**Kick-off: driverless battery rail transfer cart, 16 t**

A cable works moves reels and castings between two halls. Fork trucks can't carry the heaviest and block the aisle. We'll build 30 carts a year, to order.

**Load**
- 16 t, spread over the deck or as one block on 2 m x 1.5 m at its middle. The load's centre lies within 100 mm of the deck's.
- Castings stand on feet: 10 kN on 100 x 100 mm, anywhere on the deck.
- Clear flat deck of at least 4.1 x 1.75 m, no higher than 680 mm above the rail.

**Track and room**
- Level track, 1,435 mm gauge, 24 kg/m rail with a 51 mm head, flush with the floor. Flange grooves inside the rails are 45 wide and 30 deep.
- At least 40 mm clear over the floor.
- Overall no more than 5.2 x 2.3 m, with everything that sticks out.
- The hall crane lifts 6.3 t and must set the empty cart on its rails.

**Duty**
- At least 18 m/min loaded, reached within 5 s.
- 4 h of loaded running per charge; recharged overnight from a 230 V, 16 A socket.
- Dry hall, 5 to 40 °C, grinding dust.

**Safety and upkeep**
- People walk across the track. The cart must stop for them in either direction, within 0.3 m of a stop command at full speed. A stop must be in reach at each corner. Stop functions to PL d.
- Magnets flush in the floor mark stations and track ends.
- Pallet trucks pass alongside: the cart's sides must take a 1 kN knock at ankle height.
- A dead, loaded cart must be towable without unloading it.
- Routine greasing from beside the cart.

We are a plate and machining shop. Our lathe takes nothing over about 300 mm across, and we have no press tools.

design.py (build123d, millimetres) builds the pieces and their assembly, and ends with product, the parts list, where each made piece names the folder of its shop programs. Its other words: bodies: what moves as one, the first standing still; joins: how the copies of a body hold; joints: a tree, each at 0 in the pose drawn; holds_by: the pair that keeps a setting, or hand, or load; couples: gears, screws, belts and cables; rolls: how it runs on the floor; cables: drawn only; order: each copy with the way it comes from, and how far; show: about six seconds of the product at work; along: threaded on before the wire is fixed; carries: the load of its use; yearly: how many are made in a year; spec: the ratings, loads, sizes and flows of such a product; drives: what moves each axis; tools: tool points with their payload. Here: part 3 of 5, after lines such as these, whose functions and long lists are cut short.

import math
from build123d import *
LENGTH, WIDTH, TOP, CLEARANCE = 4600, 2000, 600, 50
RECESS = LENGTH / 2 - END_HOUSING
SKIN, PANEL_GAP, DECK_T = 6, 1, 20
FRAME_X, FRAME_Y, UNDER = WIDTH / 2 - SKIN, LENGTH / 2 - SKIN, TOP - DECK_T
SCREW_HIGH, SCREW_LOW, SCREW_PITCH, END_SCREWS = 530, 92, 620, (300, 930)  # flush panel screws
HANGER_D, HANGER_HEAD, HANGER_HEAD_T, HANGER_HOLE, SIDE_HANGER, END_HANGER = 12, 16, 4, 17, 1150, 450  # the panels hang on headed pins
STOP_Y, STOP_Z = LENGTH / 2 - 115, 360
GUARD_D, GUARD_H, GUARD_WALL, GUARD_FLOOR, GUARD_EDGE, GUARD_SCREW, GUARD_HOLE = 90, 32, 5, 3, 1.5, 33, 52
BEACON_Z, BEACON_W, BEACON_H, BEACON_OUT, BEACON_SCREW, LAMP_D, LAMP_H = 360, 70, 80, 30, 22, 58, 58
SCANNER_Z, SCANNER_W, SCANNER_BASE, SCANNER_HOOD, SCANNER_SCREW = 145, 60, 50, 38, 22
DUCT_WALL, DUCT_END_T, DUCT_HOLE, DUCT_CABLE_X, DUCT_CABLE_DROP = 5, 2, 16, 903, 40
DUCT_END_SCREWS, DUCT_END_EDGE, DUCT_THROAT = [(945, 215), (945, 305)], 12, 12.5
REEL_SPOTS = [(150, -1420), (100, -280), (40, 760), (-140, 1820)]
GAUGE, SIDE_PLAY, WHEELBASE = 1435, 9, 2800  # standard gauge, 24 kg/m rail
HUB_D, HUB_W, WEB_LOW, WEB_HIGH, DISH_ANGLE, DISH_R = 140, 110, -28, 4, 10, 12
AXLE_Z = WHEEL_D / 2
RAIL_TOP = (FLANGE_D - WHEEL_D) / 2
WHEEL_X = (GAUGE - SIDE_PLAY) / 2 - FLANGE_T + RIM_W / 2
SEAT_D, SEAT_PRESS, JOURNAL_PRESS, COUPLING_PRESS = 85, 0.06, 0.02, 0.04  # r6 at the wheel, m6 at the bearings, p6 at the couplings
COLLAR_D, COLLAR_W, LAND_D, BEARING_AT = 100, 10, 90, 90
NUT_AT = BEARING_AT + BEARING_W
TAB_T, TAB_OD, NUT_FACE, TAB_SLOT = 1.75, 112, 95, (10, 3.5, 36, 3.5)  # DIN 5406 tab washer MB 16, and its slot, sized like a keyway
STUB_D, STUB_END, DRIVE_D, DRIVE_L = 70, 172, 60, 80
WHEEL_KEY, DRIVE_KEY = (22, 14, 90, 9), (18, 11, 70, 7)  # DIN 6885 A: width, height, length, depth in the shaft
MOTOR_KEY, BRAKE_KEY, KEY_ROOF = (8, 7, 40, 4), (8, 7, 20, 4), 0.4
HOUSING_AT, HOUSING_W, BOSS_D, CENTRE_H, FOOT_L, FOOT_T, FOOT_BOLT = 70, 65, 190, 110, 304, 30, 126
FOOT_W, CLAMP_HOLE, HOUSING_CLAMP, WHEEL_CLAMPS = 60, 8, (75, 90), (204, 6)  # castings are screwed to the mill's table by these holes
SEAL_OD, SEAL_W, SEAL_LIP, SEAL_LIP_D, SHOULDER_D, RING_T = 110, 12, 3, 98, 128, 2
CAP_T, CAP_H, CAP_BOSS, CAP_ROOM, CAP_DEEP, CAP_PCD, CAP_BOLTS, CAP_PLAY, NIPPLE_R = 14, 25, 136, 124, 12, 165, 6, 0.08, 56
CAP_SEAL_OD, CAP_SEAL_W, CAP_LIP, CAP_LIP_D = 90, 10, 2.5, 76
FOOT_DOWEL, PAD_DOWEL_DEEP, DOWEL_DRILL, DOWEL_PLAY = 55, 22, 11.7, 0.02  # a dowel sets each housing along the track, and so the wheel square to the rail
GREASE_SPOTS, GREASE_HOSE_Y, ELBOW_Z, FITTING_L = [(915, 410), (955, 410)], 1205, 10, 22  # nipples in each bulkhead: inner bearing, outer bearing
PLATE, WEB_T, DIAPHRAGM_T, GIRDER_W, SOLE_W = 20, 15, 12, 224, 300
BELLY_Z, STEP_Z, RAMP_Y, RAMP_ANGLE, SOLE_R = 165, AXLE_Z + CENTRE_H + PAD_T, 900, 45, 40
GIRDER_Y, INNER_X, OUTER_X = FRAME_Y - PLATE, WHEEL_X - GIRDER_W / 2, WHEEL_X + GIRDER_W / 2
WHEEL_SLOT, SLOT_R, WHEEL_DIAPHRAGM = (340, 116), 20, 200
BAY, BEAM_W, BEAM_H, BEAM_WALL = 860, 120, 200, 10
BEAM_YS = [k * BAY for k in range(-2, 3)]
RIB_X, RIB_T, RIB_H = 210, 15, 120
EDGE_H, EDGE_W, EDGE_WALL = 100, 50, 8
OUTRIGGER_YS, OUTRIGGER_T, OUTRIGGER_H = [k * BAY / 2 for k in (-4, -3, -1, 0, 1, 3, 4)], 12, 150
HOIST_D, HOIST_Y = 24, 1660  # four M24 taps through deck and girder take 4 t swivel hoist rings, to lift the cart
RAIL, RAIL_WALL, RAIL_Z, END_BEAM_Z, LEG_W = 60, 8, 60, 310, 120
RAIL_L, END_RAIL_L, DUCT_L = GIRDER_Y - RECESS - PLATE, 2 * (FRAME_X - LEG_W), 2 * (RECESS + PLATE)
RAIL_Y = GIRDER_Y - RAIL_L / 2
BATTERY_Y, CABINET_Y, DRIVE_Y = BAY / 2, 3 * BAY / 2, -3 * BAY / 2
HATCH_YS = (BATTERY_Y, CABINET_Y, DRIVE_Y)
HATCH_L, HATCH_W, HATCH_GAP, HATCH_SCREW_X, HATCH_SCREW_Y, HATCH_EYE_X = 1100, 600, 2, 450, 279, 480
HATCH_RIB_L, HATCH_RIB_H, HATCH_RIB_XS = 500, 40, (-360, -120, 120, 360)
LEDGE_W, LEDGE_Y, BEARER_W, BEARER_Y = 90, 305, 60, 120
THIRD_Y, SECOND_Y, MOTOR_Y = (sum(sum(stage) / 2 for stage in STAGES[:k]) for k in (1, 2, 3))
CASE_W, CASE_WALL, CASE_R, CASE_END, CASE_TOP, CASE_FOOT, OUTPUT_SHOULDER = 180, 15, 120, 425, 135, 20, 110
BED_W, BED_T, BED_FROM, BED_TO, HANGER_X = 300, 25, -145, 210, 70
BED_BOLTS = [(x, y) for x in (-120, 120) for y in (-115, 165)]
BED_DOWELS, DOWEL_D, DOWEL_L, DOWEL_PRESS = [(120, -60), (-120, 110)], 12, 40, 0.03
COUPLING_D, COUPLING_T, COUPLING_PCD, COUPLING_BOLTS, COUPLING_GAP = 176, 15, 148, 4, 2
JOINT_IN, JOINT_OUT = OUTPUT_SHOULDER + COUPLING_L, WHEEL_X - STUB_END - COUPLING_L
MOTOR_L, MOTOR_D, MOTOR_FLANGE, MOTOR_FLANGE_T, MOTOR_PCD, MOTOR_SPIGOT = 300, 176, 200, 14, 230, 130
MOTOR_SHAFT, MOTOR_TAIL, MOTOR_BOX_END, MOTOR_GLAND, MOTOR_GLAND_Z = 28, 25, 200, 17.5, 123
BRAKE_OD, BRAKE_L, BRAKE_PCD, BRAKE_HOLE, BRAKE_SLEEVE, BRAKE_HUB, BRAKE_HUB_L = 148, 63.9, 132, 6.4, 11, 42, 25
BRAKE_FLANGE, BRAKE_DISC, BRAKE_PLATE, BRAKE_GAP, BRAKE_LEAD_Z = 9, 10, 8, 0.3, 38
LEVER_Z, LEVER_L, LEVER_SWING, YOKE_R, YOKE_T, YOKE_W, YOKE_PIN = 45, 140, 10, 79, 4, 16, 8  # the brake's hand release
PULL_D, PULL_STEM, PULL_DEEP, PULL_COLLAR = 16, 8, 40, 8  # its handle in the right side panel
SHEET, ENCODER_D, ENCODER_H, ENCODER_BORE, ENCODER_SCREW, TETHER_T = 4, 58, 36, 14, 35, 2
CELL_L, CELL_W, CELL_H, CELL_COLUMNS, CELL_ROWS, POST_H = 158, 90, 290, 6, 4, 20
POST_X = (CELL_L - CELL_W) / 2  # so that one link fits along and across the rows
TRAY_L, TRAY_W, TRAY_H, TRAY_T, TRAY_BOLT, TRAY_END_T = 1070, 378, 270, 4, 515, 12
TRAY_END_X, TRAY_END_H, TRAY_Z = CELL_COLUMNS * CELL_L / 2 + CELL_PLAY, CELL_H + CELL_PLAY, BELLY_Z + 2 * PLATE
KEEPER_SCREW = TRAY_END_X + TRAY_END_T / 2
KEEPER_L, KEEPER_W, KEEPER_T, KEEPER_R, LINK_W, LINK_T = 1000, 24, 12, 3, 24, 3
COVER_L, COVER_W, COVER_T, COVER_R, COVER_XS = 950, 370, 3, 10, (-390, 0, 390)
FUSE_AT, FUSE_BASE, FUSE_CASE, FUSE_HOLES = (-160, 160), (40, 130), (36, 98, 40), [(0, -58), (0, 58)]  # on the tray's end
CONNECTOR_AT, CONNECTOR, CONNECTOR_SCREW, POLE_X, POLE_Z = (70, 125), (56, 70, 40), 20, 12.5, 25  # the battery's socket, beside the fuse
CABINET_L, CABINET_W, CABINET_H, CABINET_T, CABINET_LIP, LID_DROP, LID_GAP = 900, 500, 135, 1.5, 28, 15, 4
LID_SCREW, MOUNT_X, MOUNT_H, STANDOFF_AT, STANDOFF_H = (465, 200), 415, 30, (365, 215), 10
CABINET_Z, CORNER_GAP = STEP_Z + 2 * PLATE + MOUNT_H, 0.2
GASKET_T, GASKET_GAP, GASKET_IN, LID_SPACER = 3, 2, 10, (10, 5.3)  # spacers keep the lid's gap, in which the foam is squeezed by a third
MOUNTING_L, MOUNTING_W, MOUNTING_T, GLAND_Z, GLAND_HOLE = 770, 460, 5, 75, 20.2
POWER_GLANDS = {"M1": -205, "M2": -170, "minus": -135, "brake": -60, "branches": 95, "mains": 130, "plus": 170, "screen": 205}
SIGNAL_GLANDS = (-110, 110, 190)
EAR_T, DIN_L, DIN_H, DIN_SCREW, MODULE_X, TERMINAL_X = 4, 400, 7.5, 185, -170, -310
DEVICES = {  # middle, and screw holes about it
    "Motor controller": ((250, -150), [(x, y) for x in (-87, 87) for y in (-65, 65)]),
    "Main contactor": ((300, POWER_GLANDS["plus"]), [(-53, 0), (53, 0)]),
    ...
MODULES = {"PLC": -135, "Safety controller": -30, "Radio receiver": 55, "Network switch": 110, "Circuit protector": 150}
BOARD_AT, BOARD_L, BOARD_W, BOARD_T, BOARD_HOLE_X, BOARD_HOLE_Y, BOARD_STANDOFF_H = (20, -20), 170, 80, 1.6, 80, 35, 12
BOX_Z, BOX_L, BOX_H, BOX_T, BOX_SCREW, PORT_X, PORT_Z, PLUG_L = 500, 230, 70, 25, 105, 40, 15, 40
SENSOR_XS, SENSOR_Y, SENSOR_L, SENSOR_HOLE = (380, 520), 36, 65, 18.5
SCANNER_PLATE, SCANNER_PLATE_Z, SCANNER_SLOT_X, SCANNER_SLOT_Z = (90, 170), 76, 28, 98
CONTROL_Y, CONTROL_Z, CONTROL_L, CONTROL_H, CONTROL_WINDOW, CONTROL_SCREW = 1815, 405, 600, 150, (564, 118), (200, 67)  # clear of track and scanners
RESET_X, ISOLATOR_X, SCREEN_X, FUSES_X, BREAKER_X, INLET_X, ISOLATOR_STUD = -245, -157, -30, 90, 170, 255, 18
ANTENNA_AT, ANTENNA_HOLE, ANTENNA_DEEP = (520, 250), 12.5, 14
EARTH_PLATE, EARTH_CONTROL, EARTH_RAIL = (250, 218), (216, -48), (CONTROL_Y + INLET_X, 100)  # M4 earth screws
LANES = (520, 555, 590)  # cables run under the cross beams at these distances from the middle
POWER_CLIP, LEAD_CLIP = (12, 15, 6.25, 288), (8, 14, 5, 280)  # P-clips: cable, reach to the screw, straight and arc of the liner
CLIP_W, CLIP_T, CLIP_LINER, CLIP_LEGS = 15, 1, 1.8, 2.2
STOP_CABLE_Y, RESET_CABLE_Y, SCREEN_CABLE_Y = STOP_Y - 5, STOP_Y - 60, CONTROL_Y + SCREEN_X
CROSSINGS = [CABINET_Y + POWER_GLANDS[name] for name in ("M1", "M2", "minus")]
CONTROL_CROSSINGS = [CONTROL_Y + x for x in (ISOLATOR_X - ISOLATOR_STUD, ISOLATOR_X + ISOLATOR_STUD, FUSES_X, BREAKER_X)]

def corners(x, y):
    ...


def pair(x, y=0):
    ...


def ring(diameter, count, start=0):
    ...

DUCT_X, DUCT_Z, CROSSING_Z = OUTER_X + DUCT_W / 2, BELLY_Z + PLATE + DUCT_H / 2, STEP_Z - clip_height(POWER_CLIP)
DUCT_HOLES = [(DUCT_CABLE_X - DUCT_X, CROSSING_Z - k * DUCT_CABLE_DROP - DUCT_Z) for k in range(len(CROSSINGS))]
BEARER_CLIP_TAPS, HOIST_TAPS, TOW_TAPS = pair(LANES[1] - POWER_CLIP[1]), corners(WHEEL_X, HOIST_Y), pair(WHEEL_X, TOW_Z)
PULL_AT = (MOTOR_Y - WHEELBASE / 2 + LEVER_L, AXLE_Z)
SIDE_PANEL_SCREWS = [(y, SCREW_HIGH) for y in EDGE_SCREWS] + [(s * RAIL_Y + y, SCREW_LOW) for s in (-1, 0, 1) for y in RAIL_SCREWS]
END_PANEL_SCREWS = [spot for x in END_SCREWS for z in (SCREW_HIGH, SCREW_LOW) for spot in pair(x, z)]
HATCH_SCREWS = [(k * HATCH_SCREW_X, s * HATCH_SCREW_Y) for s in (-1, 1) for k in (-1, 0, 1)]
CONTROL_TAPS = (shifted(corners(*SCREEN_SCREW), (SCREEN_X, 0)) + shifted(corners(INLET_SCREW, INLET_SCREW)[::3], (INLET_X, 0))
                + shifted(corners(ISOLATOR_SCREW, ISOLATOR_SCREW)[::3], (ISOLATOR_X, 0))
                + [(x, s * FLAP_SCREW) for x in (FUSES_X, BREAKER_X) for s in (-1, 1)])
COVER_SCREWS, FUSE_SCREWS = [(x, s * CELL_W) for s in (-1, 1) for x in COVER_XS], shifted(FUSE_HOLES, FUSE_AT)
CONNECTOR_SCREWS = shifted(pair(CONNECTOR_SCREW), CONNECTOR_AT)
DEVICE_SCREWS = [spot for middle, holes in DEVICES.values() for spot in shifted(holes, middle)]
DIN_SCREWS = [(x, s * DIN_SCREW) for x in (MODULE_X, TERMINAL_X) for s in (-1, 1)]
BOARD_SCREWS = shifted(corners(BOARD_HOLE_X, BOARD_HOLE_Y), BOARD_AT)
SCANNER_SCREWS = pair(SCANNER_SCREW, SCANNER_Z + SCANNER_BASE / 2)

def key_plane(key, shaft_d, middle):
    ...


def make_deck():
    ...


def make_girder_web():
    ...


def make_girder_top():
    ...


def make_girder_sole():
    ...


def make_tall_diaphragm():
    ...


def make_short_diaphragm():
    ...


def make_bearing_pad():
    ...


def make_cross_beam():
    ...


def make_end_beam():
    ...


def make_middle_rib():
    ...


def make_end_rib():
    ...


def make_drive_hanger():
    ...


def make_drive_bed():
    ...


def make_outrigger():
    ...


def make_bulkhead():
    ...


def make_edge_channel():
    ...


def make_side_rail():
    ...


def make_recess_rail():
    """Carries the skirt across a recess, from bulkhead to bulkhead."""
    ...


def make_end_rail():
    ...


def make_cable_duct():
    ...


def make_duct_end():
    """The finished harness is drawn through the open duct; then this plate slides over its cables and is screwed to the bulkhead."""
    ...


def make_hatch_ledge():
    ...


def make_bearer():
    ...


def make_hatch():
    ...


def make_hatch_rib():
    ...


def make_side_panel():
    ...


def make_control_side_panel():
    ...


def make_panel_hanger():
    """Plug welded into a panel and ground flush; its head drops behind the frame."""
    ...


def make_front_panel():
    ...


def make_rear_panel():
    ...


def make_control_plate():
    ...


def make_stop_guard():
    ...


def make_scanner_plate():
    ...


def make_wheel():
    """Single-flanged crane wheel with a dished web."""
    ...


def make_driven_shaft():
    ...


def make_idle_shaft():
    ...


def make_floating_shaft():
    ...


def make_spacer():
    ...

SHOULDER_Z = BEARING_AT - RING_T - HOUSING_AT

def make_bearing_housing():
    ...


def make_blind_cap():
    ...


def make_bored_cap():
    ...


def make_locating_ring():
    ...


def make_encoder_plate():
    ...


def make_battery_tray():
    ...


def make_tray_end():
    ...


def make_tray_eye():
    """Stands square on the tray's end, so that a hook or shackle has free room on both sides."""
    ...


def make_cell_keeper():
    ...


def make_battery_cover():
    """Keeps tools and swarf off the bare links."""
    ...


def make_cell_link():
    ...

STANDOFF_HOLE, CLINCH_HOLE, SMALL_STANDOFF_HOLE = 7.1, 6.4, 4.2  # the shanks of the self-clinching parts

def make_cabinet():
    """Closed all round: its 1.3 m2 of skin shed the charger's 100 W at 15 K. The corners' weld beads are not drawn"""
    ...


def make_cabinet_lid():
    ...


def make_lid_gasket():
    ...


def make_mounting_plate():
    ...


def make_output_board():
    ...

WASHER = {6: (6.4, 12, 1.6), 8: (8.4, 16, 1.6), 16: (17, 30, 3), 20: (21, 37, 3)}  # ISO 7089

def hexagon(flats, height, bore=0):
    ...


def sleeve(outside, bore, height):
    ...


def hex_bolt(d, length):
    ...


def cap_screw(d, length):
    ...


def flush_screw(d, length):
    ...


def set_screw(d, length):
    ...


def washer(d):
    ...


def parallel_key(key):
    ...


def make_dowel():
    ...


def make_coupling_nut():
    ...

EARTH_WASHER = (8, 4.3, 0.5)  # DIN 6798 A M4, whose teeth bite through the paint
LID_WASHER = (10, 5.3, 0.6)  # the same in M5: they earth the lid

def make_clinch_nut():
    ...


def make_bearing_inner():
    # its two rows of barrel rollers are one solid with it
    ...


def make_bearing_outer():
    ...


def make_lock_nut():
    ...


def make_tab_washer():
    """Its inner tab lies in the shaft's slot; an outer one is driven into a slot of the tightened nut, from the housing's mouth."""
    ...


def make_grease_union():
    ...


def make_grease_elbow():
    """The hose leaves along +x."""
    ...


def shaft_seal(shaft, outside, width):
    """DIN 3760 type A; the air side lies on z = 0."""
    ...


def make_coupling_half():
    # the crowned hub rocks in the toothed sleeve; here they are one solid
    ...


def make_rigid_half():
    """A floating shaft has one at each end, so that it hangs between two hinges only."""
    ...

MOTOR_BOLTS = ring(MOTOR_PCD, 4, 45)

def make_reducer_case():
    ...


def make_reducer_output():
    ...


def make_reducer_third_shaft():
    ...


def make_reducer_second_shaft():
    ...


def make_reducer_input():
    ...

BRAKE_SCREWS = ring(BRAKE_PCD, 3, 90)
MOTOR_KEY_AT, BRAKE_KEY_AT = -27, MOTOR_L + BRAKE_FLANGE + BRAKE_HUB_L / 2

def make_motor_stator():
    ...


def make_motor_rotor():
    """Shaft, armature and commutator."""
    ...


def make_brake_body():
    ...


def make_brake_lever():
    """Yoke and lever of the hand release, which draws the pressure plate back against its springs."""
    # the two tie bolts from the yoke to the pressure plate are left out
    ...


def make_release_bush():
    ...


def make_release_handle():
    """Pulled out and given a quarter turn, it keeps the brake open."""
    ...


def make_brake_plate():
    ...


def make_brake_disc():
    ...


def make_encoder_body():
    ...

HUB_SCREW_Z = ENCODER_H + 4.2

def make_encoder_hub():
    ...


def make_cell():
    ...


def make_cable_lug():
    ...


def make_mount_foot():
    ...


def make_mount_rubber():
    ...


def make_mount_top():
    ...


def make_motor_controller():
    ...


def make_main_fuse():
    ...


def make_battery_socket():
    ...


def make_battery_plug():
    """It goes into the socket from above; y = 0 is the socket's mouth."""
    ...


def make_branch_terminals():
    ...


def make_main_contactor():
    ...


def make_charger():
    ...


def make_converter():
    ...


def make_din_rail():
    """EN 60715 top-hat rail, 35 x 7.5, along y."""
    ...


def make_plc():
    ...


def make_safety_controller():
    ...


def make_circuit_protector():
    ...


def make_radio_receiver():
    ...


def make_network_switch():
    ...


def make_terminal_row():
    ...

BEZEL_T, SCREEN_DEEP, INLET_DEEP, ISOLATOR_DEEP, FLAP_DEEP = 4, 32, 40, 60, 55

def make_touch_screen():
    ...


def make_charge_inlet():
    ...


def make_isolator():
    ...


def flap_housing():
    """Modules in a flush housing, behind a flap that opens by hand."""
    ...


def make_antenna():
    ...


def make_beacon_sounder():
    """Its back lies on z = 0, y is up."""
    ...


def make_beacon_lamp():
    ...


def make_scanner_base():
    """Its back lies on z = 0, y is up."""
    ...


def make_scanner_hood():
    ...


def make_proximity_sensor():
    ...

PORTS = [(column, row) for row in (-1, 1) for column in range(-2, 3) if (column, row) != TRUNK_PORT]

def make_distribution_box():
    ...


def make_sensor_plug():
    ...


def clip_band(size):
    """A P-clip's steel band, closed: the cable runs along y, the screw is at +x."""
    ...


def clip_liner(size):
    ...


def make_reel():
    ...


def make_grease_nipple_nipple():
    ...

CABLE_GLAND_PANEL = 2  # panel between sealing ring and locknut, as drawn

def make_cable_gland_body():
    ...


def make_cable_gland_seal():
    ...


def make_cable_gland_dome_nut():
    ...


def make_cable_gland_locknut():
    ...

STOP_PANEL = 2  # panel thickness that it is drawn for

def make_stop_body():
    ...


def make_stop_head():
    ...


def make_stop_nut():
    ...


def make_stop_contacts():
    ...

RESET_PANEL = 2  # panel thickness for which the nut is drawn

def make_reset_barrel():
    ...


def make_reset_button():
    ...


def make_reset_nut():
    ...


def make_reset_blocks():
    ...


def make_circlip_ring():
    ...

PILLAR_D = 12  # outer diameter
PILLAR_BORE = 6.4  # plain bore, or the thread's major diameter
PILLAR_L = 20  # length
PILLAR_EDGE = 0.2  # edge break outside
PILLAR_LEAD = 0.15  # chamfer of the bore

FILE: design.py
def make_pillar_sleeve():
    with BuildPart() as sleeve:
        Cylinder(PILLAR_D / 2, PILLAR_L, align=(Align.CENTER, Align.CENTER, Align.MIN))
        chamfer(sleeve.edges().filter_by(GeomType.CIRCLE), PILLAR_EDGE)
        Cylinder(PILLAR_BORE / 2, PILLAR_L, align=(Align.CENTER, Align.CENTER, Align.MIN), mode=Mode.SUBTRACT)
        chamfer(sleeve.edges().filter_by(GeomType.CIRCLE).sort_by(SortBy.RADIUS)[:2], PILLAR_LEAD)
    return sleeve.part


GROMMET_HOLE = DUCT_HOLE  # hole in the panel
GROMMET_T = DUCT_END_T  # panel thickness
GROMMET_BORE = 12  # bore, for the cable
GROMMET_OD = 21  # flange diameter
GROMMET_F = 2  # flange thickness, each side
GROMMET_H = 6  # height over all
GROMMET_SKIN = 0  # skin that closes the bore at the outer face, 0 if open


def make_grommet_grommet():
    with BuildPart() as grommet:
        with Locations((0, 0, GROMMET_F / 2), (0, 0, -GROMMET_T - GROMMET_F / 2)):
            Cylinder(GROMMET_OD / 2, GROMMET_F)
        fillet(grommet.edges(), 0.4 * GROMMET_F)
        with Locations((0, 0, -GROMMET_T / 2)):
            Cylinder(GROMMET_HOLE / 2, GROMMET_T)  # the groove that the panel sits in
        with Locations((0, 0, GROMMET_F - GROMMET_SKIN)):
            Cylinder(GROMMET_BORE / 2, GROMMET_H - GROMMET_SKIN, align=(Align.CENTER, Align.CENTER, Align.MAX), mode=Mode.SUBTRACT)
        rims = grommet.edges().filter_by(GeomType.CIRCLE).filter_by(lambda e: abs(e.radius - GROMMET_BORE / 2) < 0.01).sort_by(Axis.Z)
        fillet(rims[:1] if GROMMET_SKIN else rims, 0.2 * GROMMET_F)
    return grommet.part


TAG_HOLE = 4.3  # hole in the palm
TAG_B = 8  # palm width
TAG_T = 1.6  # palm thickness
TAG_L = 18  # length overall
TAG_TUBE = 4.2  # tube diameter
TAG_INNER = 2.6  # tube bore
TAG_BARREL = 7  # tube length for the crimp


def make_tag_lug():
    end = TAG_L - TAG_B / 2
    with BuildPart() as lug:
        with BuildSketch():
            Circle(TAG_B / 2)
            with Locations((TAG_B / 4, 0)):
                Rectangle(TAG_B / 2 + 0.2, TAG_B)
            Circle(TAG_HOLE / 2, mode=Mode.SUBTRACT)
        extrude(amount=TAG_T)
        with BuildSketch(Plane.YZ.offset(TAG_B / 2)):  # the flat palm opens into the tube
            with Locations((0, TAG_T / 2)):
                RectangleRounded(TAG_B, TAG_T, 0.2 * TAG_T)
        with BuildSketch(Plane.YZ.offset(end - TAG_BARREL)):
            with Locations((0, TAG_TUBE / 2)):
                RectangleRounded(TAG_TUBE, TAG_TUBE, TAG_TUBE / 2 - 0.02)  # as good as round
        loft()
        with BuildSketch(Plane.YZ.offset(end - TAG_BARREL)):
            with Locations((0, TAG_TUBE / 2)):
                Circle(TAG_TUBE / 2)
        extrude(amount=TAG_BARREL)
        with BuildSketch(Plane.YZ.offset(end)):
            with Locations((0, TAG_TUBE / 2)):
                Circle(TAG_INNER / 2)
        extrude(amount=-TAG_BARREL, mode=Mode.SUBTRACT)
        with Locations((end - TAG_BARREL + 1.3, 0, TAG_TUBE)):
            Cylinder(0.8, TAG_TUBE, mode=Mode.SUBTRACT)  # to see that the wire is home
    return lug.part

# ---------------------------------------------------------------- where the copies stand
X, Y, Z, NX, NY, NZ = (1, 0, 0), (0, 1, 0), (0, 0, 1), (-1, 0, 0), (0, -1, 0), (0, 0, -1)
HERE, TURN, FLIP = Location(), Rot(0, 0, 180), Rot(0, 180, 0)


def frame(origin, z, x):
    return Plane(origin, x_dir=x, z_dir=z).location


def both(places):
    """The given places, then the same with the cart turned end for end."""
    return list(places) + [TURN * place for place in places]


def on(base, spots, z=0, turn=HERE):
    return [base * Pos(x, y, z) * turn for x, y in spots]


def lengthwise(x, thickness, y=0, z=0):
    """A plate that stands along the cart, its middle plane at x."""
    return frame((x - thickness / 2, y, z), X, Y)


def crosswise(y, thickness, x=0, z=0):
    """A plate that stands across the cart, its middle plane at y."""
    return frame((x, y + thickness / 2, z), NY, X)


FRONT, SIDE = frame((0, -FRAME_Y, 0), NY, X), frame((FRAME_X, 0, 0), X, Y)  # the frame's faces under the panels
ENDS = both([FRONT])
UNIT_SIDES = [(1, -1), (-1, -1), (1, 1), (-1, 1)]  # signs of x and y: two driven wheels, then two idle ones
UNITS = [frame((sx * WHEEL_X, sy * WHEELBASE / 2, AXLE_Z), (sx, 0, 0), (0, sx, 0)) for sx, sy in UNIT_SIDES]
HOUSINGS = [unit * side * Pos(0, 0, HOUSING_AT) for unit in UNITS for side in (HERE, FLIP)]  # outer, inner
BORED = (1, 3)  # the inner housings of the driven wheels
CAPS = [housing * Pos(0, 0, HOUSING_W) for housing in HOUSINGS]
ELBOWS = [frame((cap * Pos(0, NIPPLE_R, CAP_H)).position, cap.z_axis.direction, (0, -cap.position.Y, 0)) for cap in CAPS]
PADS = [housing * frame((0, CENTRE_H, FOOT_W / 2), NY, X) for housing in HOUSINGS]
REDUCER = frame((0, -WHEELBASE / 2, AXLE_Z), X, Y)
AXLES = [REDUCER, REDUCER * FLIP]
FLOATING = [axle * Pos(0, 0, (JOINT_IN + JOINT_OUT) / 2) for axle in AXLES]
HALVES = [axle * Pos(0, 0, z) * turn for axle in AXLES for z in (JOINT_IN, JOINT_OUT) for turn in (FLIP, HERE)]  # from the reducer out to each wheel
RIGID = (1, 2, 5, 6)  # those on the floating shafts
BED = Pos(0, -WHEELBASE / 2, AXLE_Z + CASE_TOP)
MOTOR = REDUCER * Pos(MOTOR_Y, 0, CASE_W / 2)
BRAKE = MOTOR * Pos(0, 0, MOTOR_L) * TURN
ENCODER = BRAKE * Pos(0, 0, BRAKE_L + SHEET)
HATCHES = [Pos(0, y, UNDER) for y in HATCH_YS]
TRAY = Pos(0, BATTERY_Y, TRAY_Z)
POSTS = TRAY * Pos(0, 0, TRAY_T + CELL_H + POST_H)
KEEPERS = TRAY * Pos(0, 0, TRAY_T + TRAY_END_H + KEEPER_T)  # their upper faces
FUSE_WALL = TRAY * frame((TRAY_END_X + TRAY_END_T, 0, TRAY_T), X, Y)
CELL_XS = [(k - (CELL_COLUMNS - 1) / 2) * CELL_L for k in range(CELL_COLUMNS)]
CELL_YS = [(k - (CELL_ROWS - 1) / 2) * CELL_W for k in range(CELL_ROWS)]
END_POST = CELL_XS[-1] + POST_X
CABINET = Pos(0, CABINET_Y, CABINET_Z)
MOUNTS = on(CABINET, corners(MOUNT_X, BEARER_Y), -MOUNT_H)
MOUNTING = CABINET * Pos(0, 0, STANDOFF_H + MOUNTING_T)
BOARD_Z = BOARD_STANDOFF_H - MOUNTING_T
GLANDS = [CABINET * frame((s * CABINET_L / 2, y, GLAND_Z), (s, 0, 0), Z) for s, row in ((1, POWER_GLANDS.values()), (-1, SIGNAL_GLANDS)) for y in row]
GUARDS = both(on(SIDE, pair(STOP_Y, STOP_Z), SKIN))
STOPS = [guard * Pos(0, 0, GUARD_FLOOR) for guard in GUARDS]
CONTROLS, PULL = SIDE * Pos(CONTROL_Y, CONTROL_Z, SKIN + SHEET), SIDE * Pos(*PULL_AT, SKIN)
SENSORS = both([Pos(x, SENSOR_Y - FRAME_Y, CLEARANCE) for x in SENSOR_XS])
BOXES = both(on(FRONT, [(0, BOX_Z)], -PLATE, FLIP))
USED_PORTS = [(column * PORT_X, row * PORT_Z) for column, row in PORTS if row < 0 or column in (-1, 0)]
BEAM_CLIPS = [(x, BAY) for x in LANES[1:]] + [(x, 2 * BAY) for x in (*LANES[:2], -LANES[1])] + pair(LANES[1], -2 * BAY)
SOLE_CLIPS = [(sx, sy * y) for sx, y in ((1, CROSSINGS[0]), (1, CROSSINGS[1]), (-1, CROSSINGS[0])) for sy in (-1, 1)]  # the motor's two cables, the front trunk
SOLE_CLIPS += [(1, y) for y in CONTROL_CROSSINGS]
SOLE_LEADS = [(sx, sy * y) for y in (STOP_CABLE_Y, GREASE_HOSE_Y) for sx, sy in UNIT_SIDES] + [(1, RESET_CABLE_Y), (1, SCREEN_CABLE_Y)]
ANTENNA_LANE = POWER_CLIP[1] - LEAD_CLIP[1] - LANES[0]
POWER_CLIPS = ([frame((x, y, UNDER - BEAM_H), NZ, (-x, 0, 0)) for x, y in BEAM_CLIPS]
               + [frame((LANES[1], CABINET_Y + s * BEARER_Y, STEP_Z + PLATE), NZ, NX) for s in (-1, 1)]  # battery plus hangs under the bearers
               + [frame((sx * WHEEL_X, y, STEP_Z), NZ, (0, y, 0)) for sx, y in SOLE_CLIPS])
LEAD_CLIPS = ([frame((sx * WHEEL_X, y, STEP_Z), NZ, (0, -y, 0)) for sx, y in SOLE_LEADS]
              + [frame((WHEEL_X, s * CROSSINGS[2], STEP_Z), NZ, (0, s, 0)) for s in (-1, 1)]  # the brake's cable
              + [frame((ANTENNA_LANE, 2 * BAY, UNDER - BEAM_H), NZ, X)])
DUCT_ENDS = both([crosswise(s * (DUCT_L + DUCT_END_T) / 2, DUCT_END_T, DUCT_X, DUCT_Z) for s in (-1, 1)])
ANTENNA = ENDS[1] * Pos(*ANTENNA_AT, SKIN)
UPRIGHT = FLIP * Rot(0, 0, 90)  # on the inner face of a plate, pointing up
EARTHS = [MOUNTING * Pos(*EARTH_PLATE) * TURN, CONTROLS * Pos(*EARTH_CONTROL, -SHEET) * UPRIGHT, SIDE * Pos(*EARTH_RAIL, -RAIL_WALL) * UPRIGHT]
TAGS = [earth * Pos(0, 0, EARTH_WASHER[2]) for earth in EARTHS]
RESET = CONTROLS * Pos(RESET_X, 0)


def on_bulkheads(spots, y, outward=1):
    """At (x, z) spots on the four bulkheads, at this distance from the cart's middle."""
    return both([frame((x, s * y, z), (0, s * outward, 0), X) for s in (-1, 1) for x, z in spots])


PLACES = {
    "Deck": [Pos(0, 0, UNDER)],
    "Girder web": both([lengthwise(WHEEL_X + s * (GIRDER_W - WEB_T) / 2, WEB_T) for s in (-1, 1)]),
    "Girder top": both([frame((WHEEL_X, 0, UNDER - PLATE), Z, Y)]),
    "Girder sole": both([frame((WHEEL_X, 0, 0), Z, Y)]),
    "Tall diaphragm": both([crosswise(y, DIAPHRAGM_T, WHEEL_X, UNDER - PLATE) for y in BEAM_YS[1:-1]]),
    "Short diaphragm": both([crosswise(y + d, DIAPHRAGM_T, WHEEL_X, UNDER - PLATE) for y, d in corners(WHEELBASE / 2, WHEEL_DIAPHRAGM)]),
    "Bearing pad": PADS,
    "Cross beam": [Pos(0, y, UNDER - BEAM_H / 2) for y in BEAM_YS],
    "End beam": [end * Pos(0, 0, -PLATE) for end in ENDS],
    "Middle rib": [lengthwise(x, RIB_T, -BAY / 2, UNDER) for x in (-RIB_X, RIB_X)],
    "End rib": both([lengthwise(x, RIB_T, -(GIRDER_Y + 2 * BAY + BEAM_W / 2) / 2, UNDER) for x in (-RIB_X, RIB_X)]),
    "Drive hanger": [lengthwise(x, PLATE, -WHEELBASE / 2) for x in (-HANGER_X, HANGER_X)],
    "Drive bed": [BED],
    "Outrigger": both([crosswise(y, OUTRIGGER_T) for y in OUTRIGGER_YS]),
    "Hoist plug": on(HERE, HOIST_TAPS, TOP),
    "Tow plug": both(on(FRONT, TOW_TAPS)),
    "Bulkhead": both([crosswise(s * (RECESS + PLATE / 2), PLATE) for s in (-1, 1)]),
    "Edge channel": both([frame((FRAME_X, 0, UNDER - EDGE_H / 2), NX, Y)]),
    "Side rail": both([frame((FRAME_X, s * RAIL_Y, RAIL_Z), Z, Y) for s in (-1, 1)]),
    "Recess rail": both([frame((FRAME_X, 0, RAIL_Z), Z, Y)]),
    "End rail": both([Pos(0, -FRAME_Y, RAIL_Z)]),
    "Cable duct": both([frame((DUCT_X, 0, DUCT_Z), Z, Y)]),
    "Duct end": DUCT_ENDS,
    "Duct screw": on_bulkheads(DUCT_END_SCREWS, DUCT_L / 2 + DUCT_END_T),
    "Hatch ledge": [hatch * turn * Pos(0, LEDGE_Y, -PLATE) for hatch in HATCHES for turn in (HERE, TURN)],
    "Bearer": [Pos(0, y + s * BEARER_Y, z + PLATE) for y, z in ((BATTERY_Y, BELLY_Z), (CABINET_Y, STEP_Z)) for s in (-1, 1)],
    "Hatch": HATCHES,
    "Hatch rib": [hatch * lengthwise(x, PLATE) for hatch in HATCHES for x in HATCH_RIB_XS],
    "Hatch plug": [place for hatch in HATCHES for place in on(hatch, pair(HATCH_EYE_X), DECK_T)],
    "Hatch screw": [place for hatch in HATCHES for place in on(hatch, HATCH_SCREWS, DECK_T)],
    "Control side panel": [SIDE],
    "Side panel": [TURN * SIDE],
    "Front panel": ENDS[:1],
    "Rear panel": ENDS[1:],
    "Panel hanger": both(on(SIDE, pair(SIDE_HANGER, SCREW_HIGH), SKIN, FLIP)) + both(on(FRONT, pair(END_HANGER, SCREW_HIGH), SKIN, FLIP)),
    "Panel screw": both(on(SIDE, SIDE_PANEL_SCREWS, SKIN)) + both(on(FRONT, END_PANEL_SCREWS, SKIN)),
    # wheel units
    "Wheel": [unit * Rot(0, 0, 90) for unit in UNITS],
    "Driven shaft": UNITS[:2],
    "Idle shaft": UNITS[2:],
    "Wheel key": [unit * key_plane(WHEEL_KEY, SEAT_D, 0).location for unit in UNITS],
    "Spacer": [unit * Pos(0, 0, HUB_W / 2) for unit in UNITS],
    "Bearing housing": HOUSINGS,
    "Wheel seal": [housing * Pos(0, 0, SEAL_LIP + SEAL_W) * FLIP for housing in HOUSINGS],  # the lip faces outward, and lets old grease by
    "Bearing inner ring": [housing * Pos(0, 0, BEARING_AT - HOUSING_AT) for housing in HOUSINGS],
    "Bearing outer ring": [housing * Pos(0, 0, BEARING_AT - HOUSING_AT) for housing in HOUSINGS],

    "Locating ring": [housing * Pos(0, 0, z) for housing in HOUSINGS[::2] for z in (SHOULDER_Z, NUT_AT - HOUSING_AT)],
    "Tab washer": [housing * Pos(0, 0, NUT_AT - HOUSING_AT) for housing in HOUSINGS],
    "Lock nut": [housing * Pos(0, 0, NUT_AT + TAB_T - HOUSING_AT) for housing in HOUSINGS],
    "Blind cap": [place for k, place in enumerate(CAPS) if k not in BORED],
    "Bored cap": [CAPS[k] for k in BORED],
    "Cap seal": [CAPS[k] * Pos(0, 0, CAP_H - CAP_LIP) * FLIP for k in BORED],
    "Cap bolt": [bolt for place in CAPS for bolt in on(place, ring(CAP_PCD, CAP_BOLTS), CAP_T)],
    "Grease elbow": ELBOWS,
    "Grease union": on_bulkheads(GREASE_SPOTS, RECESS + PLATE),
    "Grease nipple": on_bulkheads(GREASE_SPOTS, RECESS, -1),
    "Shear key": [pad * Pos(0, 0, -DRIVE_KEY[3]) for pad in PADS],
    "Housing dowel": [pad * Pos(FOOT_DOWEL, 0, -PAD_DOWEL_DEEP) for pad in PADS],
    "Housing washer": [place for pad in PADS for place in on(pad, pair(FOOT_BOLT), FOOT_T)],
    "Housing bolt": [place for pad in PADS for place in on(pad, pair(FOOT_BOLT), FOOT_T + WASHER[20][2])],
    # drive; couplings and their keys count from the reducer out to the wheel
    "Floating shaft": FLOATING,
    "Coupling half": [place for k, place in enumerate(HALVES) if k not in RIGID],
    "Rigid half": [HALVES[k] for k in RIGID],
    "Coupling key": [axle * key_plane(DRIVE_KEY, DRIVE_D, z + s * (COUPLING_GAP + DRIVE_L / 2)).location for axle in AXLES for z in (JOINT_IN, JOINT_OUT)
                     for s in (-1, 1)],
    "Coupling bolt": [place for axle in AXLES for joint in (Pos(0, 0, JOINT_IN), Pos(0, 0, JOINT_OUT) * FLIP)
                      for place in on(axle * joint, ring(COUPLING_PCD, COUPLING_BOLTS, 45), COUPLING_T)],
    "Coupling nut": [place for axle in AXLES for joint in (Pos(0, 0, JOINT_IN) * FLIP, Pos(0, 0, JOINT_OUT))
                     for place in on(axle * joint, ring(COUPLING_PCD, COUPLING_BOLTS, 45), COUPLING_T)],
    "Reducer case": [REDUCER],
    "Reducer output shaft": [REDUCER],
    "Reducer third shaft": [REDUCER * Pos(THIRD_Y, 0)],
    "Reducer second shaft": [REDUCER * Pos(SECOND_Y, 0)],
    "Reducer input shaft": [REDUCER * Pos(MOTOR_Y, 0)],
    "Dowel": on(BED, BED_DOWELS, BED_T - DOWEL_L),
    "Reducer washer": on(BED, BED_BOLTS, -CASE_FOOT, FLIP),
    "Reducer bolt": on(BED, BED_BOLTS, -CASE_FOOT - WASHER[16][2], FLIP),
    "Motor stator": [MOTOR],
    "Motor rotor": [MOTOR],
    "Motor key": [MOTOR * key_plane(MOTOR_KEY, MOTOR_SHAFT, MOTOR_KEY_AT).location],
    "Motor bolt": on(MOTOR, MOTOR_BOLTS, MOTOR_FLANGE_T),
    "Brake key": [MOTOR * TURN * key_plane(BRAKE_KEY, MOTOR_TAIL, BRAKE_KEY_AT).location],
    "Brake body": [BRAKE],
    "Brake plate": [BRAKE],
    "Brake disc": [BRAKE],
    "Brake lever": [BRAKE * Pos(0, 0, LEVER_Z)],
    "Release bush": [PULL],
    "Release handle": [PULL],
    "Release nut": [PULL * Pos(0, 0, -SKIN) * FLIP],
    "Brake circlip": [BRAKE * Pos(0, 0, BRAKE_FLANGE + BRAKE_HUB_L)],
    "Brake screw": on(ENCODER, BRAKE_SCREWS),
    "Encoder plate": [ENCODER * Pos(0, 0, -SHEET)],
    "Encoder body": [ENCODER],
    "Encoder hub": [ENCODER],
    "Encoder set screw": [ENCODER * frame((0, -15, HUB_SCREW_Z), NY, X)],
    "Encoder screw": on(ENCODER, pair(ENCODER_SCREW), TETHER_T),
    # battery: the cells are linked in series, back and forth along the rows
    "Battery tray": [TRAY],
    "Tray end": [TRAY * turn * frame((TRAY_END_X, 0, TRAY_T), X, Y) for turn in (HERE, TURN)],
    "Tray eye": [TRAY * turn * crosswise(0, TRAY_END_T, TRAY_END_X + TRAY_END_T, TRAY_T) for turn in (HERE, TURN)],
    "Tray bolt": on(TRAY, corners(TRAY_BOLT, BEARER_Y), TRAY_T),
    "Cell": [TRAY * Pos(x, y, TRAY_T) for y in CELL_YS for x in CELL_XS],
    "Cell keeper": on(KEEPERS, [(0, -CELL_W), (0, CELL_W)], -KEEPER_T),
    "Keeper washer": on(KEEPERS, corners(KEEPER_SCREW, CELL_W)),
    "Keeper screw": on(KEEPERS, corners(KEEPER_SCREW, CELL_W), WASHER[6][2]),
    "Cell link": on(POSTS, [(x + CELL_L / 2, y) for y in CELL_YS for x in CELL_XS[:-1]]) + on(POSTS,
            [(-END_POST, -CELL_W), (END_POST, 0), (-END_POST, CELL_W)], turn=Rot(0, 0, 90)),
    "Cable lug": on(POSTS, [(END_POST, CELL_YS[0]), (END_POST, CELL_YS[-1])]),
    "Terminal bolt": on(POSTS, [(x + s * POST_X, y) for y in CELL_YS for x in CELL_XS for s in (-1, 1)], LINK_T),
    "Main fuse": on(FUSE_WALL, [FUSE_AT]),
    "Fuse screw": on(FUSE_WALL, FUSE_SCREWS, EAR_T),
    "Battery socket": on(FUSE_WALL, [CONNECTOR_AT]),
    "Socket screw": on(FUSE_WALL, CONNECTOR_SCREWS, EAR_T),
    "Battery plug": [FUSE_WALL * Pos(CONNECTOR_AT[0], CONNECTOR_AT[1] + CONNECTOR[1] / 2)],
    "Cover pillar": on(KEEPERS, COVER_SCREWS),
    "Battery cover": [KEEPERS * Pos(0, 0, PILLAR_L)],
    "Cover screw": on(KEEPERS, COVER_SCREWS, PILLAR_L + COVER_T),
    # cabinet
    "Mount foot": MOUNTS,
    "Mount rubber": MOUNTS,
    "Mount top": MOUNTS,
    "Mount washer": on(CABINET, corners(MOUNT_X, BEARER_Y), CABINET_T),
    "Mount bolt": on(CABINET, corners(MOUNT_X, BEARER_Y), CABINET_T + WASHER[8][2]),
    "Cabinet": [CABINET],
    "Cabinet lid": [CABINET * Pos(0, 0, CABINET_H + GASKET_GAP + CABINET_T) * FLIP],
    "Lid gasket": [CABINET * Pos(0, 0, CABINET_H + GASKET_GAP) * FLIP],
    "Lid spacer": on(CABINET, corners(*LID_SCREW), CABINET_H),
    "Lid washer": on(CABINET, corners(*LID_SCREW), CABINET_H + GASKET_GAP + CABINET_T),
    "Clinch nut": on(CABINET, corners(*LID_SCREW), CABINET_H - CABINET_T, FLIP),
    "Lid screw": on(CABINET, corners(*LID_SCREW), CABINET_H + GASKET_GAP + CABINET_T + LID_WASHER[2]),
    "Standoff": on(CABINET, corners(*STANDOFF_AT)),
    "Gland body": GLANDS,
    "Gland seal": GLANDS,
    "Gland dome": GLANDS,
    "Gland nut": [gland * Pos(0, 0, CABLE_GLAND_PANEL - CABINET_T) for gland in GLANDS],
    "Mounting plate": [MOUNTING * Pos(0, 0, -MOUNTING_T)],
    "Plate screw": on(MOUNTING, corners(*STANDOFF_AT)),
    **{name: on(MOUNTING, [middle]) for name, (middle, _) in DEVICES.items()},
    "Device screw": on(MOUNTING, DEVICE_SCREWS, EAR_T),
    "Rail screw": on(MOUNTING, DIN_SCREWS, 1),
    "DIN rail": on(MOUNTING, [(MODULE_X, 0), (TERMINAL_X, 0)]),
    **{name: on(MOUNTING, [(MODULE_X, y)]) for name, y in MODULES.items()},
    "Terminal row": on(MOUNTING, [(TERMINAL_X, 0)]),
    "Board standoff": on(MOUNTING, BOARD_SCREWS, -MOUNTING_T),
    "Output board": on(MOUNTING, [BOARD_AT], BOARD_Z),
    "Board screw": on(MOUNTING, BOARD_SCREWS, BOARD_Z + BOARD_T),
    # devices at the ends and on the right side
    "Stop guard": GUARDS,
    "Guard screw": [place for guard in GUARDS for place in on(guard, pair(GUARD_SCREW), GUARD_FLOOR)],
    "Emergency stop body": STOPS,
    "Emergency stop head": STOPS,
    "Emergency stop nut": [stop * Pos(0, 0, STOP_PANEL - GUARD_FLOOR) for stop in STOPS],
    "Emergency stop contacts": STOPS,
    "Beacon sounder": [end * Pos(0, BEACON_Z, SKIN) for end in ENDS],
    "Beacon lamp": [end * frame((0, BEACON_Z - BEACON_H / 2, SKIN + BEACON_OUT), NY, X) for end in ENDS],
    "Beacon screw": both(on(FRONT, pair(BEACON_SCREW, BEACON_Z), SKIN + 5)),
    "Scanner plate": [end * Pos(0, 0, -RAIL_WALL - SHEET) for end in ENDS],
    "Scanner plate screw": both(on(FRONT, pair(SCANNER_SLOT_X, SCANNER_SLOT_Z), -RAIL_WALL - SHEET, FLIP)),
    "Scanner base": [end * Pos(0, SCANNER_Z, -RAIL_WALL) for end in ENDS],
    "Scanner hood": [end * frame((0, SCANNER_Z + SCANNER_BASE, SCANNER_W / 2 - RAIL_WALL), Y, X) for end in ENDS],
    "Scanner screw": both(on(FRONT, SCANNER_SCREWS, -RAIL_WALL - SHEET, FLIP)),
    "Proximity sensor": SENSORS,
    "Sensor nut": [sensor * Pos(0, 0, z - CLEARANCE) for z in (RAIL_Z + RAIL_WALL, RAIL_Z - 4) for sensor in SENSORS],
    "Distribution box": BOXES,
    "Box screw": both(on(FRONT, pair(BOX_SCREW, BOX_Z), -PLATE - BOX_T, FLIP)),
    "Sensor plug": [plug for box in BOXES for plug in on(box, USED_PORTS, BOX_T)],
    "Control plate": [CONTROLS * Pos(0, 0, -SHEET)],
    "Control plate screw": on(CONTROLS, corners(*CONTROL_SCREW)),
    "Touch screen": [CONTROLS * Pos(SCREEN_X, 0)],
    "Charge inlet": [CONTROLS * Pos(INLET_X, 0)],
    "Battery isolator": [CONTROLS * Pos(ISOLATOR_X, 0)],
    "Branch fuses": [CONTROLS * Pos(FUSES_X, 0)],
    "Mains breaker": [CONTROLS * Pos(BREAKER_X, 0)],
    "Bezel screw": on(CONTROLS, CONTROL_TAPS, BEZEL_T),
    "Reset barrel": [RESET],
    "Reset button": [RESET],
    "Reset nut": [RESET * Pos(0, 0, RESET_PANEL - SHEET)],
    "Reset blocks": [RESET],
    "Antenna": [ANTENNA],
    "Antenna nut": [ANTENNA * Pos(0, 0, -SKIN) * FLIP],
    "Earth washer": EARTHS,
    "Earth tag": TAGS,
    "Earth screw": [tag * Pos(0, 0, TAG_T) for tag in TAGS],
    "Grommet": [place for end in DUCT_ENDS for place in on(end, DUCT_HOLES, DUCT_END_T)],
    "Power clip band": POWER_CLIPS,
    "Power clip liner": POWER_CLIPS,
    "Lead clip band": LEAD_CLIPS,
    "Lead clip liner": LEAD_CLIPS,
    "Clip screw": [clip * Pos(size[1], 0, CLIP_LEGS) for clips, size in ((POWER_CLIPS, POWER_CLIP), (LEAD_CLIPS, LEAD_CLIP)) for clip in clips],
    "Reel": on(HERE, REEL_SPOTS, TOP),
}


def placed(piece, name):
    return [Pos(0, 0, RAIL_TOP) * place * piece for place in PLACES[name]]


if __name__ == "__main__":
    assembly = Compound(children=[
        *placed(make_deck(), "Deck"),  # Deck
        *placed(make_girder_web(), "Girder web"),  # Girder web
        *placed(make_girder_top(), "Girder top"),  # Girder top
        *placed(make_girder_sole(), "Girder sole"),  # Girder sole
        *placed(make_tall_diaphragm(), "Tall diaphragm"),  # Tall diaphragm
        *placed(make_short_diaphragm(), "Short diaphragm"),  # Short diaphragm
        *placed(make_bearing_pad(), "Bearing pad"),  # Bearing pad
        *placed(make_cross_beam(), "Cross beam"),  # Cross beam
        *placed(make_end_beam(), "End beam"),  # End beam
        *placed(make_middle_rib(), "Middle rib"),  # Middle rib
        *placed(make_end_rib(), "End rib"),  # End rib
        *placed(make_drive_hanger(), "Drive hanger"),  # Drive hanger
        *placed(make_drive_bed(), "Drive bed"),  # Drive bed
        *placed(make_outrigger(), "Outrigger"),  # Outrigger
        *placed(set_screw(HOIST_D, DECK_T + PLATE), "Hoist plug"),  # Hoist plug
        *placed(set_screw(HOIST_D, 40), "Tow plug"),  # Tow plug
        *placed(make_bulkhead(), "Bulkhead"),  # Bulkhead
        *placed(make_edge_channel(), "Edge channel"),  # Edge channel
        *placed(make_side_rail(), "Side rail"),  # Side rail
        *placed(make_recess_rail(), "Recess rail"),  # Recess rail
        *placed(make_end_rail(), "End rail"),  # End rail
        *placed(make_cable_duct(), "Cable duct"),  # Cable duct
        *placed(make_duct_end(), "Duct end"),  # Duct end
        *placed(cap_screw(5, 10), "Duct screw"),  # Duct screw
        *placed(make_hatch_ledge(), "Hatch ledge"),  # Hatch ledge
        *placed(make_bearer(), "Bearer"),  # Bearer
        *placed(make_hatch(), "Hatch"),  # Hatch
        *placed(make_hatch_rib(), "Hatch rib"),  # Hatch rib
        *placed(set_screw(12, 16), "Hatch plug"),  # Hatch plug
        *placed(flush_screw(10, 35), "Hatch screw"),  # Hatch screw
        *placed(make_side_panel(), "Side panel"),  # Side panel
        *placed(make_control_side_panel(), "Control side panel"),  # Control side panel
        *placed(make_front_panel(), "Front panel"),  # Front panel
        *placed(make_rear_panel(), "Rear panel"),  # Rear panel
        *placed(make_panel_hanger(), "Panel hanger"),  # Panel hanger
        *placed(flush_screw(6, 16), "Panel screw"),  # Panel screw
        *placed(make_wheel(), "Wheel"),  # Wheel
        *placed(make_driven_shaft(), "Driven shaft"),  # Driven shaft
        *placed(make_idle_shaft(), "Idle shaft"),  # Idle shaft
        *placed(parallel_key(WHEEL_KEY), "Wheel key"),  # Wheel key
        *placed(make_spacer(), "Spacer"),  # Spacer
        *placed(make_bearing_housing(), "Bearing housing"),  # Bearing housing
        *placed(shaft_seal(LAND_D, SEAL_OD, SEAL_W), "Wheel seal"),  # Wheel seal
        *placed(make_bearing_inner(), "Bearing inner ring"),  # Bearing inner ring
        *placed(make_bearing_outer(), "Bearing outer ring"),  # Bearing outer ring
        *placed(make_locating_ring(), "Locating ring"),  # Locating ring
        *placed(make_tab_washer(), "Tab washer"),  # Tab washer
        *placed(make_lock_nut(), "Lock nut"),  # Lock nut
        *placed(make_blind_cap(), "Blind cap"),  # Blind cap
        *placed(make_bored_cap(), "Bored cap"),  # Bored cap
        *placed(shaft_seal(STUB_D, CAP_SEAL_OD, CAP_SEAL_W), "Cap seal"),  # Cap seal
        *placed(hex_bolt(10, 30), "Cap bolt"),  # Cap bolt
        *placed(make_grease_elbow(), "Grease elbow"),  # Grease elbow
        *placed(make_grease_union(), "Grease union"),  # Grease union
        *placed(make_grease_nipple_nipple(), "Grease nipple"),  # Grease nipple
        *placed(parallel_key(DRIVE_KEY), "Shear key"),  # Shear key
        *placed(make_dowel(), "Housing dowel"),  # Housing dowel
        *placed(washer(20), "Housing washer"),  # Housing washer
        *placed(hex_bolt(20, 55), "Housing bolt"),  # Housing bolt
        *placed(make_floating_shaft(), "Floating shaft"),  # Floating shaft
        *placed(make_coupling_half(), "Coupling half"),  # Coupling half
        *placed(make_rigid_half(), "Rigid half"),  # Rigid half
        *placed(parallel_key(DRIVE_KEY), "Coupling key"),  # Coupling key
        *placed(hex_bolt(10, 45), "Coupling bolt"),  # Coupling bolt
        *placed(make_coupling_nut(), "Coupling nut"),  # Coupling nut
        *placed(make_reducer_case(), "Reducer case"),  # Reducer case
        *placed(make_reducer_output(), "Reducer output shaft"),  # Reducer output shaft
        *placed(make_reducer_third_shaft(), "Reducer third shaft"),  # Reducer third shaft
        *placed(make_reducer_second_shaft(), "Reducer second shaft"),  # Reducer second shaft
        *placed(make_reducer_input(), "Reducer input shaft"),  # Reducer input shaft
        *placed(make_dowel(), "Dowel"),  # Dowel
        *placed(washer(16), "Reducer washer"),  # Reducer washer
        *placed(hex_bolt(16, 45), "Reducer bolt"),  # Reducer bolt
        *placed(make_motor_stator(), "Motor stator"),  # Motor stator
        *placed(make_motor_rotor(), "Motor rotor"),  # Motor rotor
        *placed(parallel_key(MOTOR_KEY), "Motor key"),  # Motor key
        *placed(hex_bolt(10, 30), "Motor bolt"),  # Motor bolt
        *placed(parallel_key(BRAKE_KEY), "Brake key"),  # Brake key
        *placed(make_brake_body(), "Brake body"),  # Brake body
        *placed(make_brake_plate(), "Brake plate"),  # Brake plate
        *placed(make_brake_disc(), "Brake disc"),  # Brake disc
        *placed(make_brake_lever(), "Brake lever"),  # Brake lever
        *placed(make_release_bush(), "Release bush"),  # Release bush
        *placed(make_release_handle(), "Release handle"),  # Release handle
        *placed(hexagon(22, 5, PULL_D), "Release nut"),  # Release nut
        *placed(make_circlip_ring(), "Brake circlip"),  # Brake circlip
        *placed(cap_screw(6, 80), "Brake screw"),  # Brake screw
        *placed(make_encoder_plate(), "Encoder plate"),  # Encoder plate
        *placed(make_encoder_body(), "Encoder body"),  # Encoder body
        *placed(make_encoder_hub(), "Encoder hub"),  # Encoder hub
        *placed(set_screw(4, 8), "Encoder set screw"),  # Encoder set screw
        *placed(cap_screw(4, 6), "Encoder screw"),  # Encoder screw
        *placed(make_battery_tray(), "Battery tray"),  # Battery tray
        *placed(make_tray_end(), "Tray end"),  # Tray end
        *placed(make_tray_eye(), "Tray eye"),  # Tray eye
        *placed(hex_bolt(8, 20), "Tray bolt"),  # Tray bolt
        *placed(make_cell(), "Cell"),  # Cell
        *placed(make_cell_keeper(), "Cell keeper"),  # Cell keeper
        *placed(washer(6), "Keeper washer"),  # Keeper washer
        *placed(cap_screw(6, 25), "Keeper screw"),  # Keeper screw
        *placed(make_cell_link(), "Cell link"),  # Cell link
        *placed(make_cable_lug(), "Cable lug"),  # Cable lug
        *placed(hex_bolt(8, 16), "Terminal bolt"),  # Terminal bolt
        *placed(make_main_fuse(), "Main fuse"),  # Main fuse
        *placed(cap_screw(5, 10), "Fuse screw"),  # Fuse screw
        *placed(make_battery_socket(), "Battery socket"),  # Battery socket
        *placed(cap_screw(5, 10), "Socket screw"),  # Socket screw
        *placed(make_battery_plug(), "Battery plug"),  # Battery plug
        *placed(make_pillar_sleeve(), "Cover pillar"),  # Cover pillar
        *placed(make_battery_cover(), "Battery cover"),  # Battery cover
        *placed(cap_screw(6, 35), "Cover screw"),  # Cover screw
        *placed(make_mount_foot(), "Mount foot"),  # Mount foot
        *placed(make_mount_rubber(), "Mount rubber"),  # Mount rubber
        *placed(make_mount_top(), "Mount top"),  # Mount top
        *placed(washer(8), "Mount washer"),  # Mount washer
        *placed(hex_bolt(8, 10), "Mount bolt"),  # Mount bolt
        *placed(make_cabinet(), "Cabinet"),  # Cabinet
        *placed(make_cabinet_lid(), "Cabinet lid"),  # Cabinet lid
        *placed(make_lid_gasket(), "Lid gasket"),  # Lid gasket
        *placed(sleeve(*LID_SPACER, GASKET_GAP), "Lid spacer"),  # Lid spacer
        *placed(sleeve(*LID_WASHER), "Lid washer"),  # Lid washer
        *placed(make_clinch_nut(), "Clinch nut"),  # Clinch nut
        *placed(cap_screw(5, 10), "Lid screw"),  # Lid screw
        *placed(sleeve(STANDOFF_HOLE, 5, STANDOFF_H), "Standoff"),  # Standoff
        *placed(make_cable_gland_body(), "Gland body"),  # Gland body
        *placed(make_cable_gland_seal(), "Gland seal"),  # Gland seal
        *placed(make_cable_gland_dome_nut(), "Gland dome"),  # Gland dome
        *placed(make_cable_gland_locknut(), "Gland nut"),  # Gland nut
        *placed(make_mounting_plate(), "Mounting plate"),  # Mounting plate
        *placed(cap_screw(5, 10), "Plate screw"),  # Plate screw
        *placed(make_motor_controller(), "Motor controller"),  # Motor controller
        *placed(make_branch_terminals(), "Branch terminals"),  # Branch terminals
        *placed(make_main_contactor(), "Main contactor"),  # Main contactor
        *placed(make_main_contactor(), "Second contactor"),  # Second contactor
        *placed(make_charger(), "Charger"),  # Charger
        *placed(make_converter(), "Converter"),  # Converter
        *placed(cap_screw(5, 10), "Device screw"),  # Device screw
        *placed(cap_screw(5, 6), "Rail screw"),  # Rail screw
        *placed(make_din_rail(), "DIN rail"),  # DIN rail
        *placed(make_plc(), "PLC"),  # PLC
        *placed(make_safety_controller(), "Safety controller"),  # Safety controller
        *placed(make_circuit_protector(), "Circuit protector"),  # Circuit protector
        *placed(make_radio_receiver(), "Radio receiver"),  # Radio receiver
        *placed(make_network_switch(), "Network switch"),  # Network switch
        *placed(make_terminal_row(), "Terminal row"),  # Terminal row
        *placed(sleeve(SMALL_STANDOFF_HOLE, 3, BOARD_STANDOFF_H), "Board standoff"),  # Board standoff
        *placed(make_output_board(), "Output board"),  # Output board
        *placed(cap_screw(3, 6), "Board screw"),  # Board screw
        *placed(make_stop_guard(), "Stop guard"),  # Stop guard
        *placed(cap_screw(4, 8), "Guard screw"),  # Guard screw
        *placed(make_stop_body(), "Emergency stop body"),  # Emergency stop body
        *placed(make_stop_head(), "Emergency stop head"),  # Emergency stop head
        *placed(make_stop_nut(), "Emergency stop nut"),  # Emergency stop nut
        *placed(make_stop_contacts(), "Emergency stop contacts"),  # Emergency stop contacts
        *placed(make_beacon_sounder(), "Beacon sounder"),  # Beacon sounder
        *placed(make_beacon_lamp(), "Beacon lamp"),  # Beacon lamp
        *placed(cap_screw(4, 10), "Beacon screw"),  # Beacon screw
        *placed(make_scanner_plate(), "Scanner plate"),  # Scanner plate
        *placed(cap_screw(6, 10), "Scanner plate screw"),  # Scanner plate screw
        *placed(make_scanner_base(), "Scanner base"),  # Scanner base
        *placed(make_scanner_hood(), "Scanner hood"),  # Scanner hood
        *placed(cap_screw(4, 10), "Scanner screw"),  # Scanner screw
        *placed(make_proximity_sensor(), "Proximity sensor"),  # Proximity sensor
        *placed(hexagon(24, 4, 18), "Sensor nut"),  # Sensor nut
        *placed(make_distribution_box(), "Distribution box"),  # Distribution box
        *placed(cap_screw(5, 40), "Box screw"),  # Box screw
        *placed(make_sensor_plug(), "Sensor plug"),  # Sensor plug
        *placed(make_control_plate(), "Control plate"),  # Control plate
        *placed(cap_screw(5, 10), "Control plate screw"),  # Control plate screw
        *placed(make_touch_screen(), "Touch screen"),  # Touch screen
        *placed(make_charge_inlet(), "Charge inlet"),  # Charge inlet
        *placed(make_isolator(), "Battery isolator"),  # Battery isolator
        *placed(flap_housing(), "Branch fuses"),  # Branch fuses
        *placed(flap_housing(), "Mains breaker"),  # Mains breaker
        *placed(cap_screw(4, 8), "Bezel screw"),  # Bezel screw
        *placed(make_reset_barrel(), "Reset barrel"),  # Reset barrel
        *placed(make_reset_button(), "Reset button"),  # Reset button
        *placed(make_reset_nut(), "Reset nut"),  # Reset nut
        *placed(make_reset_blocks(), "Reset blocks"),  # Reset blocks
        *placed(make_antenna(), "Antenna"),  # Antenna
        *placed(hexagon(17, 4, 12), "Antenna nut"),  # Antenna nut
        *placed(sleeve(*EARTH_WASHER), "Earth washer"),  # Earth washer
        *placed(make_tag_lug(), "Earth tag"),  # Earth tag
        *placed(cap_screw(4, 6), "Earth screw"),  # Earth screw
        *placed(make_grommet_grommet(), "Grommet"),  # Grommet
        *placed(clip_band(POWER_CLIP), "Power clip band"),  # Power clip band
        *placed(clip_liner(POWER_CLIP), "Power clip liner"),  # Power clip liner
        *placed(clip_band(LEAD_CLIP), "Lead clip band"),  # Lead clip band
        *placed(clip_liner(LEAD_CLIP), "Lead clip liner"),  # Lead clip liner
        *placed(cap_screw(6, 12), "Clip screw"),  # Clip screw
        *placed(make_reel(), "Reel"),  # Reel
    ])


# ---------------------------------------------------------------- pieces
def some(name, *numbers):
    return [f"{name}-{k}" for k in numbers]


def every(*names):
    return [f"{name}-{k + 1}" for name in names for k in range(len(PLACES[name]))]


def share(name, k, shares):
    """Share k (from 0) of a piece's copies, when they are dealt out in their order."""
    size = len(PLACES[name]) // shares
    return every(name)[k * size:(k + 1) * size]


def made(material, finish, *names):
    return {name: {"folder": name.lower().replace(" ", "_"), "material": material, "finish": finish} for name in names}


def bought(what, material, finish, grams, threads=()):
    return {"bought": what, "material": material, "finish": finish, "grams": grams, **({"threads": list(threads)} if threads else {})}


def thread(male, d, pitch, start, end, at=(0, 0)):
    return {"male": male, "d": d, "pitch": pitch, "from": [*at, start], "to": [*at, end]}


STEEL, SHEET_STEEL, ALLOY, PLASTIC = "mild steel S235", "steel DC01", "alloy steel 42CrMo4", "PA6"
ORANGE, FRAME_BLACK, DECK_GREY, BLUE = "#d4600f paint", "#202226 paint", "#8e8e8b paint", "#2f6fb0 paint"
REDUCER_NAME = "three-stage helical gear reducer 80:1, 2500 N m, output 60 on both sides, oil bath"
MOTOR_NAME = "permanent-magnet DC traction motor 48 V 2.2 kW 1500 rpm, flange mounted, with second shaft end"
BRAKE_NAME = "spring-applied brake 32 N m, 24 V, bore 25, 148 x 63.9, flange, with hand release and release switch"
ENCODER_NAME = "hollow-shaft incremental encoder 58 mm, bore 14, 1024 pulses, 24 V"
BEARING_NAME = "spherical roller bearing 22216, 80 x 140 x 33"
MOUNT_NAME = "rubber buffer mount 40 x 30 M8, stud 23 mm and tapped hole"
GLAND_NAME = "cable gland M20 x 1.5, cable 7 to 13 mm, nylon, IP68"
STOP_NAME = "emergency stop button 22 mm, 40 mm head, twist release, 2 NC"
RESET_NAME = "industrial push button 22 mm, momentary, flush, 1 NO"
BEACON_NAME = "wall-mounted LED warning beacon with sounder, 24 V 5 W, 110 dB"
SCANNER_NAME = "safety laser scanner 24 V 4 W, fields 0.3 to 3 m, two safe outputs"
POWER_CLIP_NAME, LEAD_CLIP_NAME = (f"P-clip {size[0]} mm, band 15 wide, rubber-lined steel, M6" for size in (POWER_CLIP, LEAD_CLIP))
ANTENNA_NAME = "radio antenna 433 MHz, low dome on an M12 x 1 stud with nut, coaxial socket"
PULL_NAME = "pull wire with twist-lock T-handle on an M16 x 1.5 bush with nut, 500 N"
CONNECTOR_NAME = "two-pole battery connector 160 A 150 V DC, keyed and latching, socket and plug"
CONTACTOR_NAME = "DC contactor 48 V 200 A, coil 24 V 12 W, with a mirror contact and a linked NO contact"
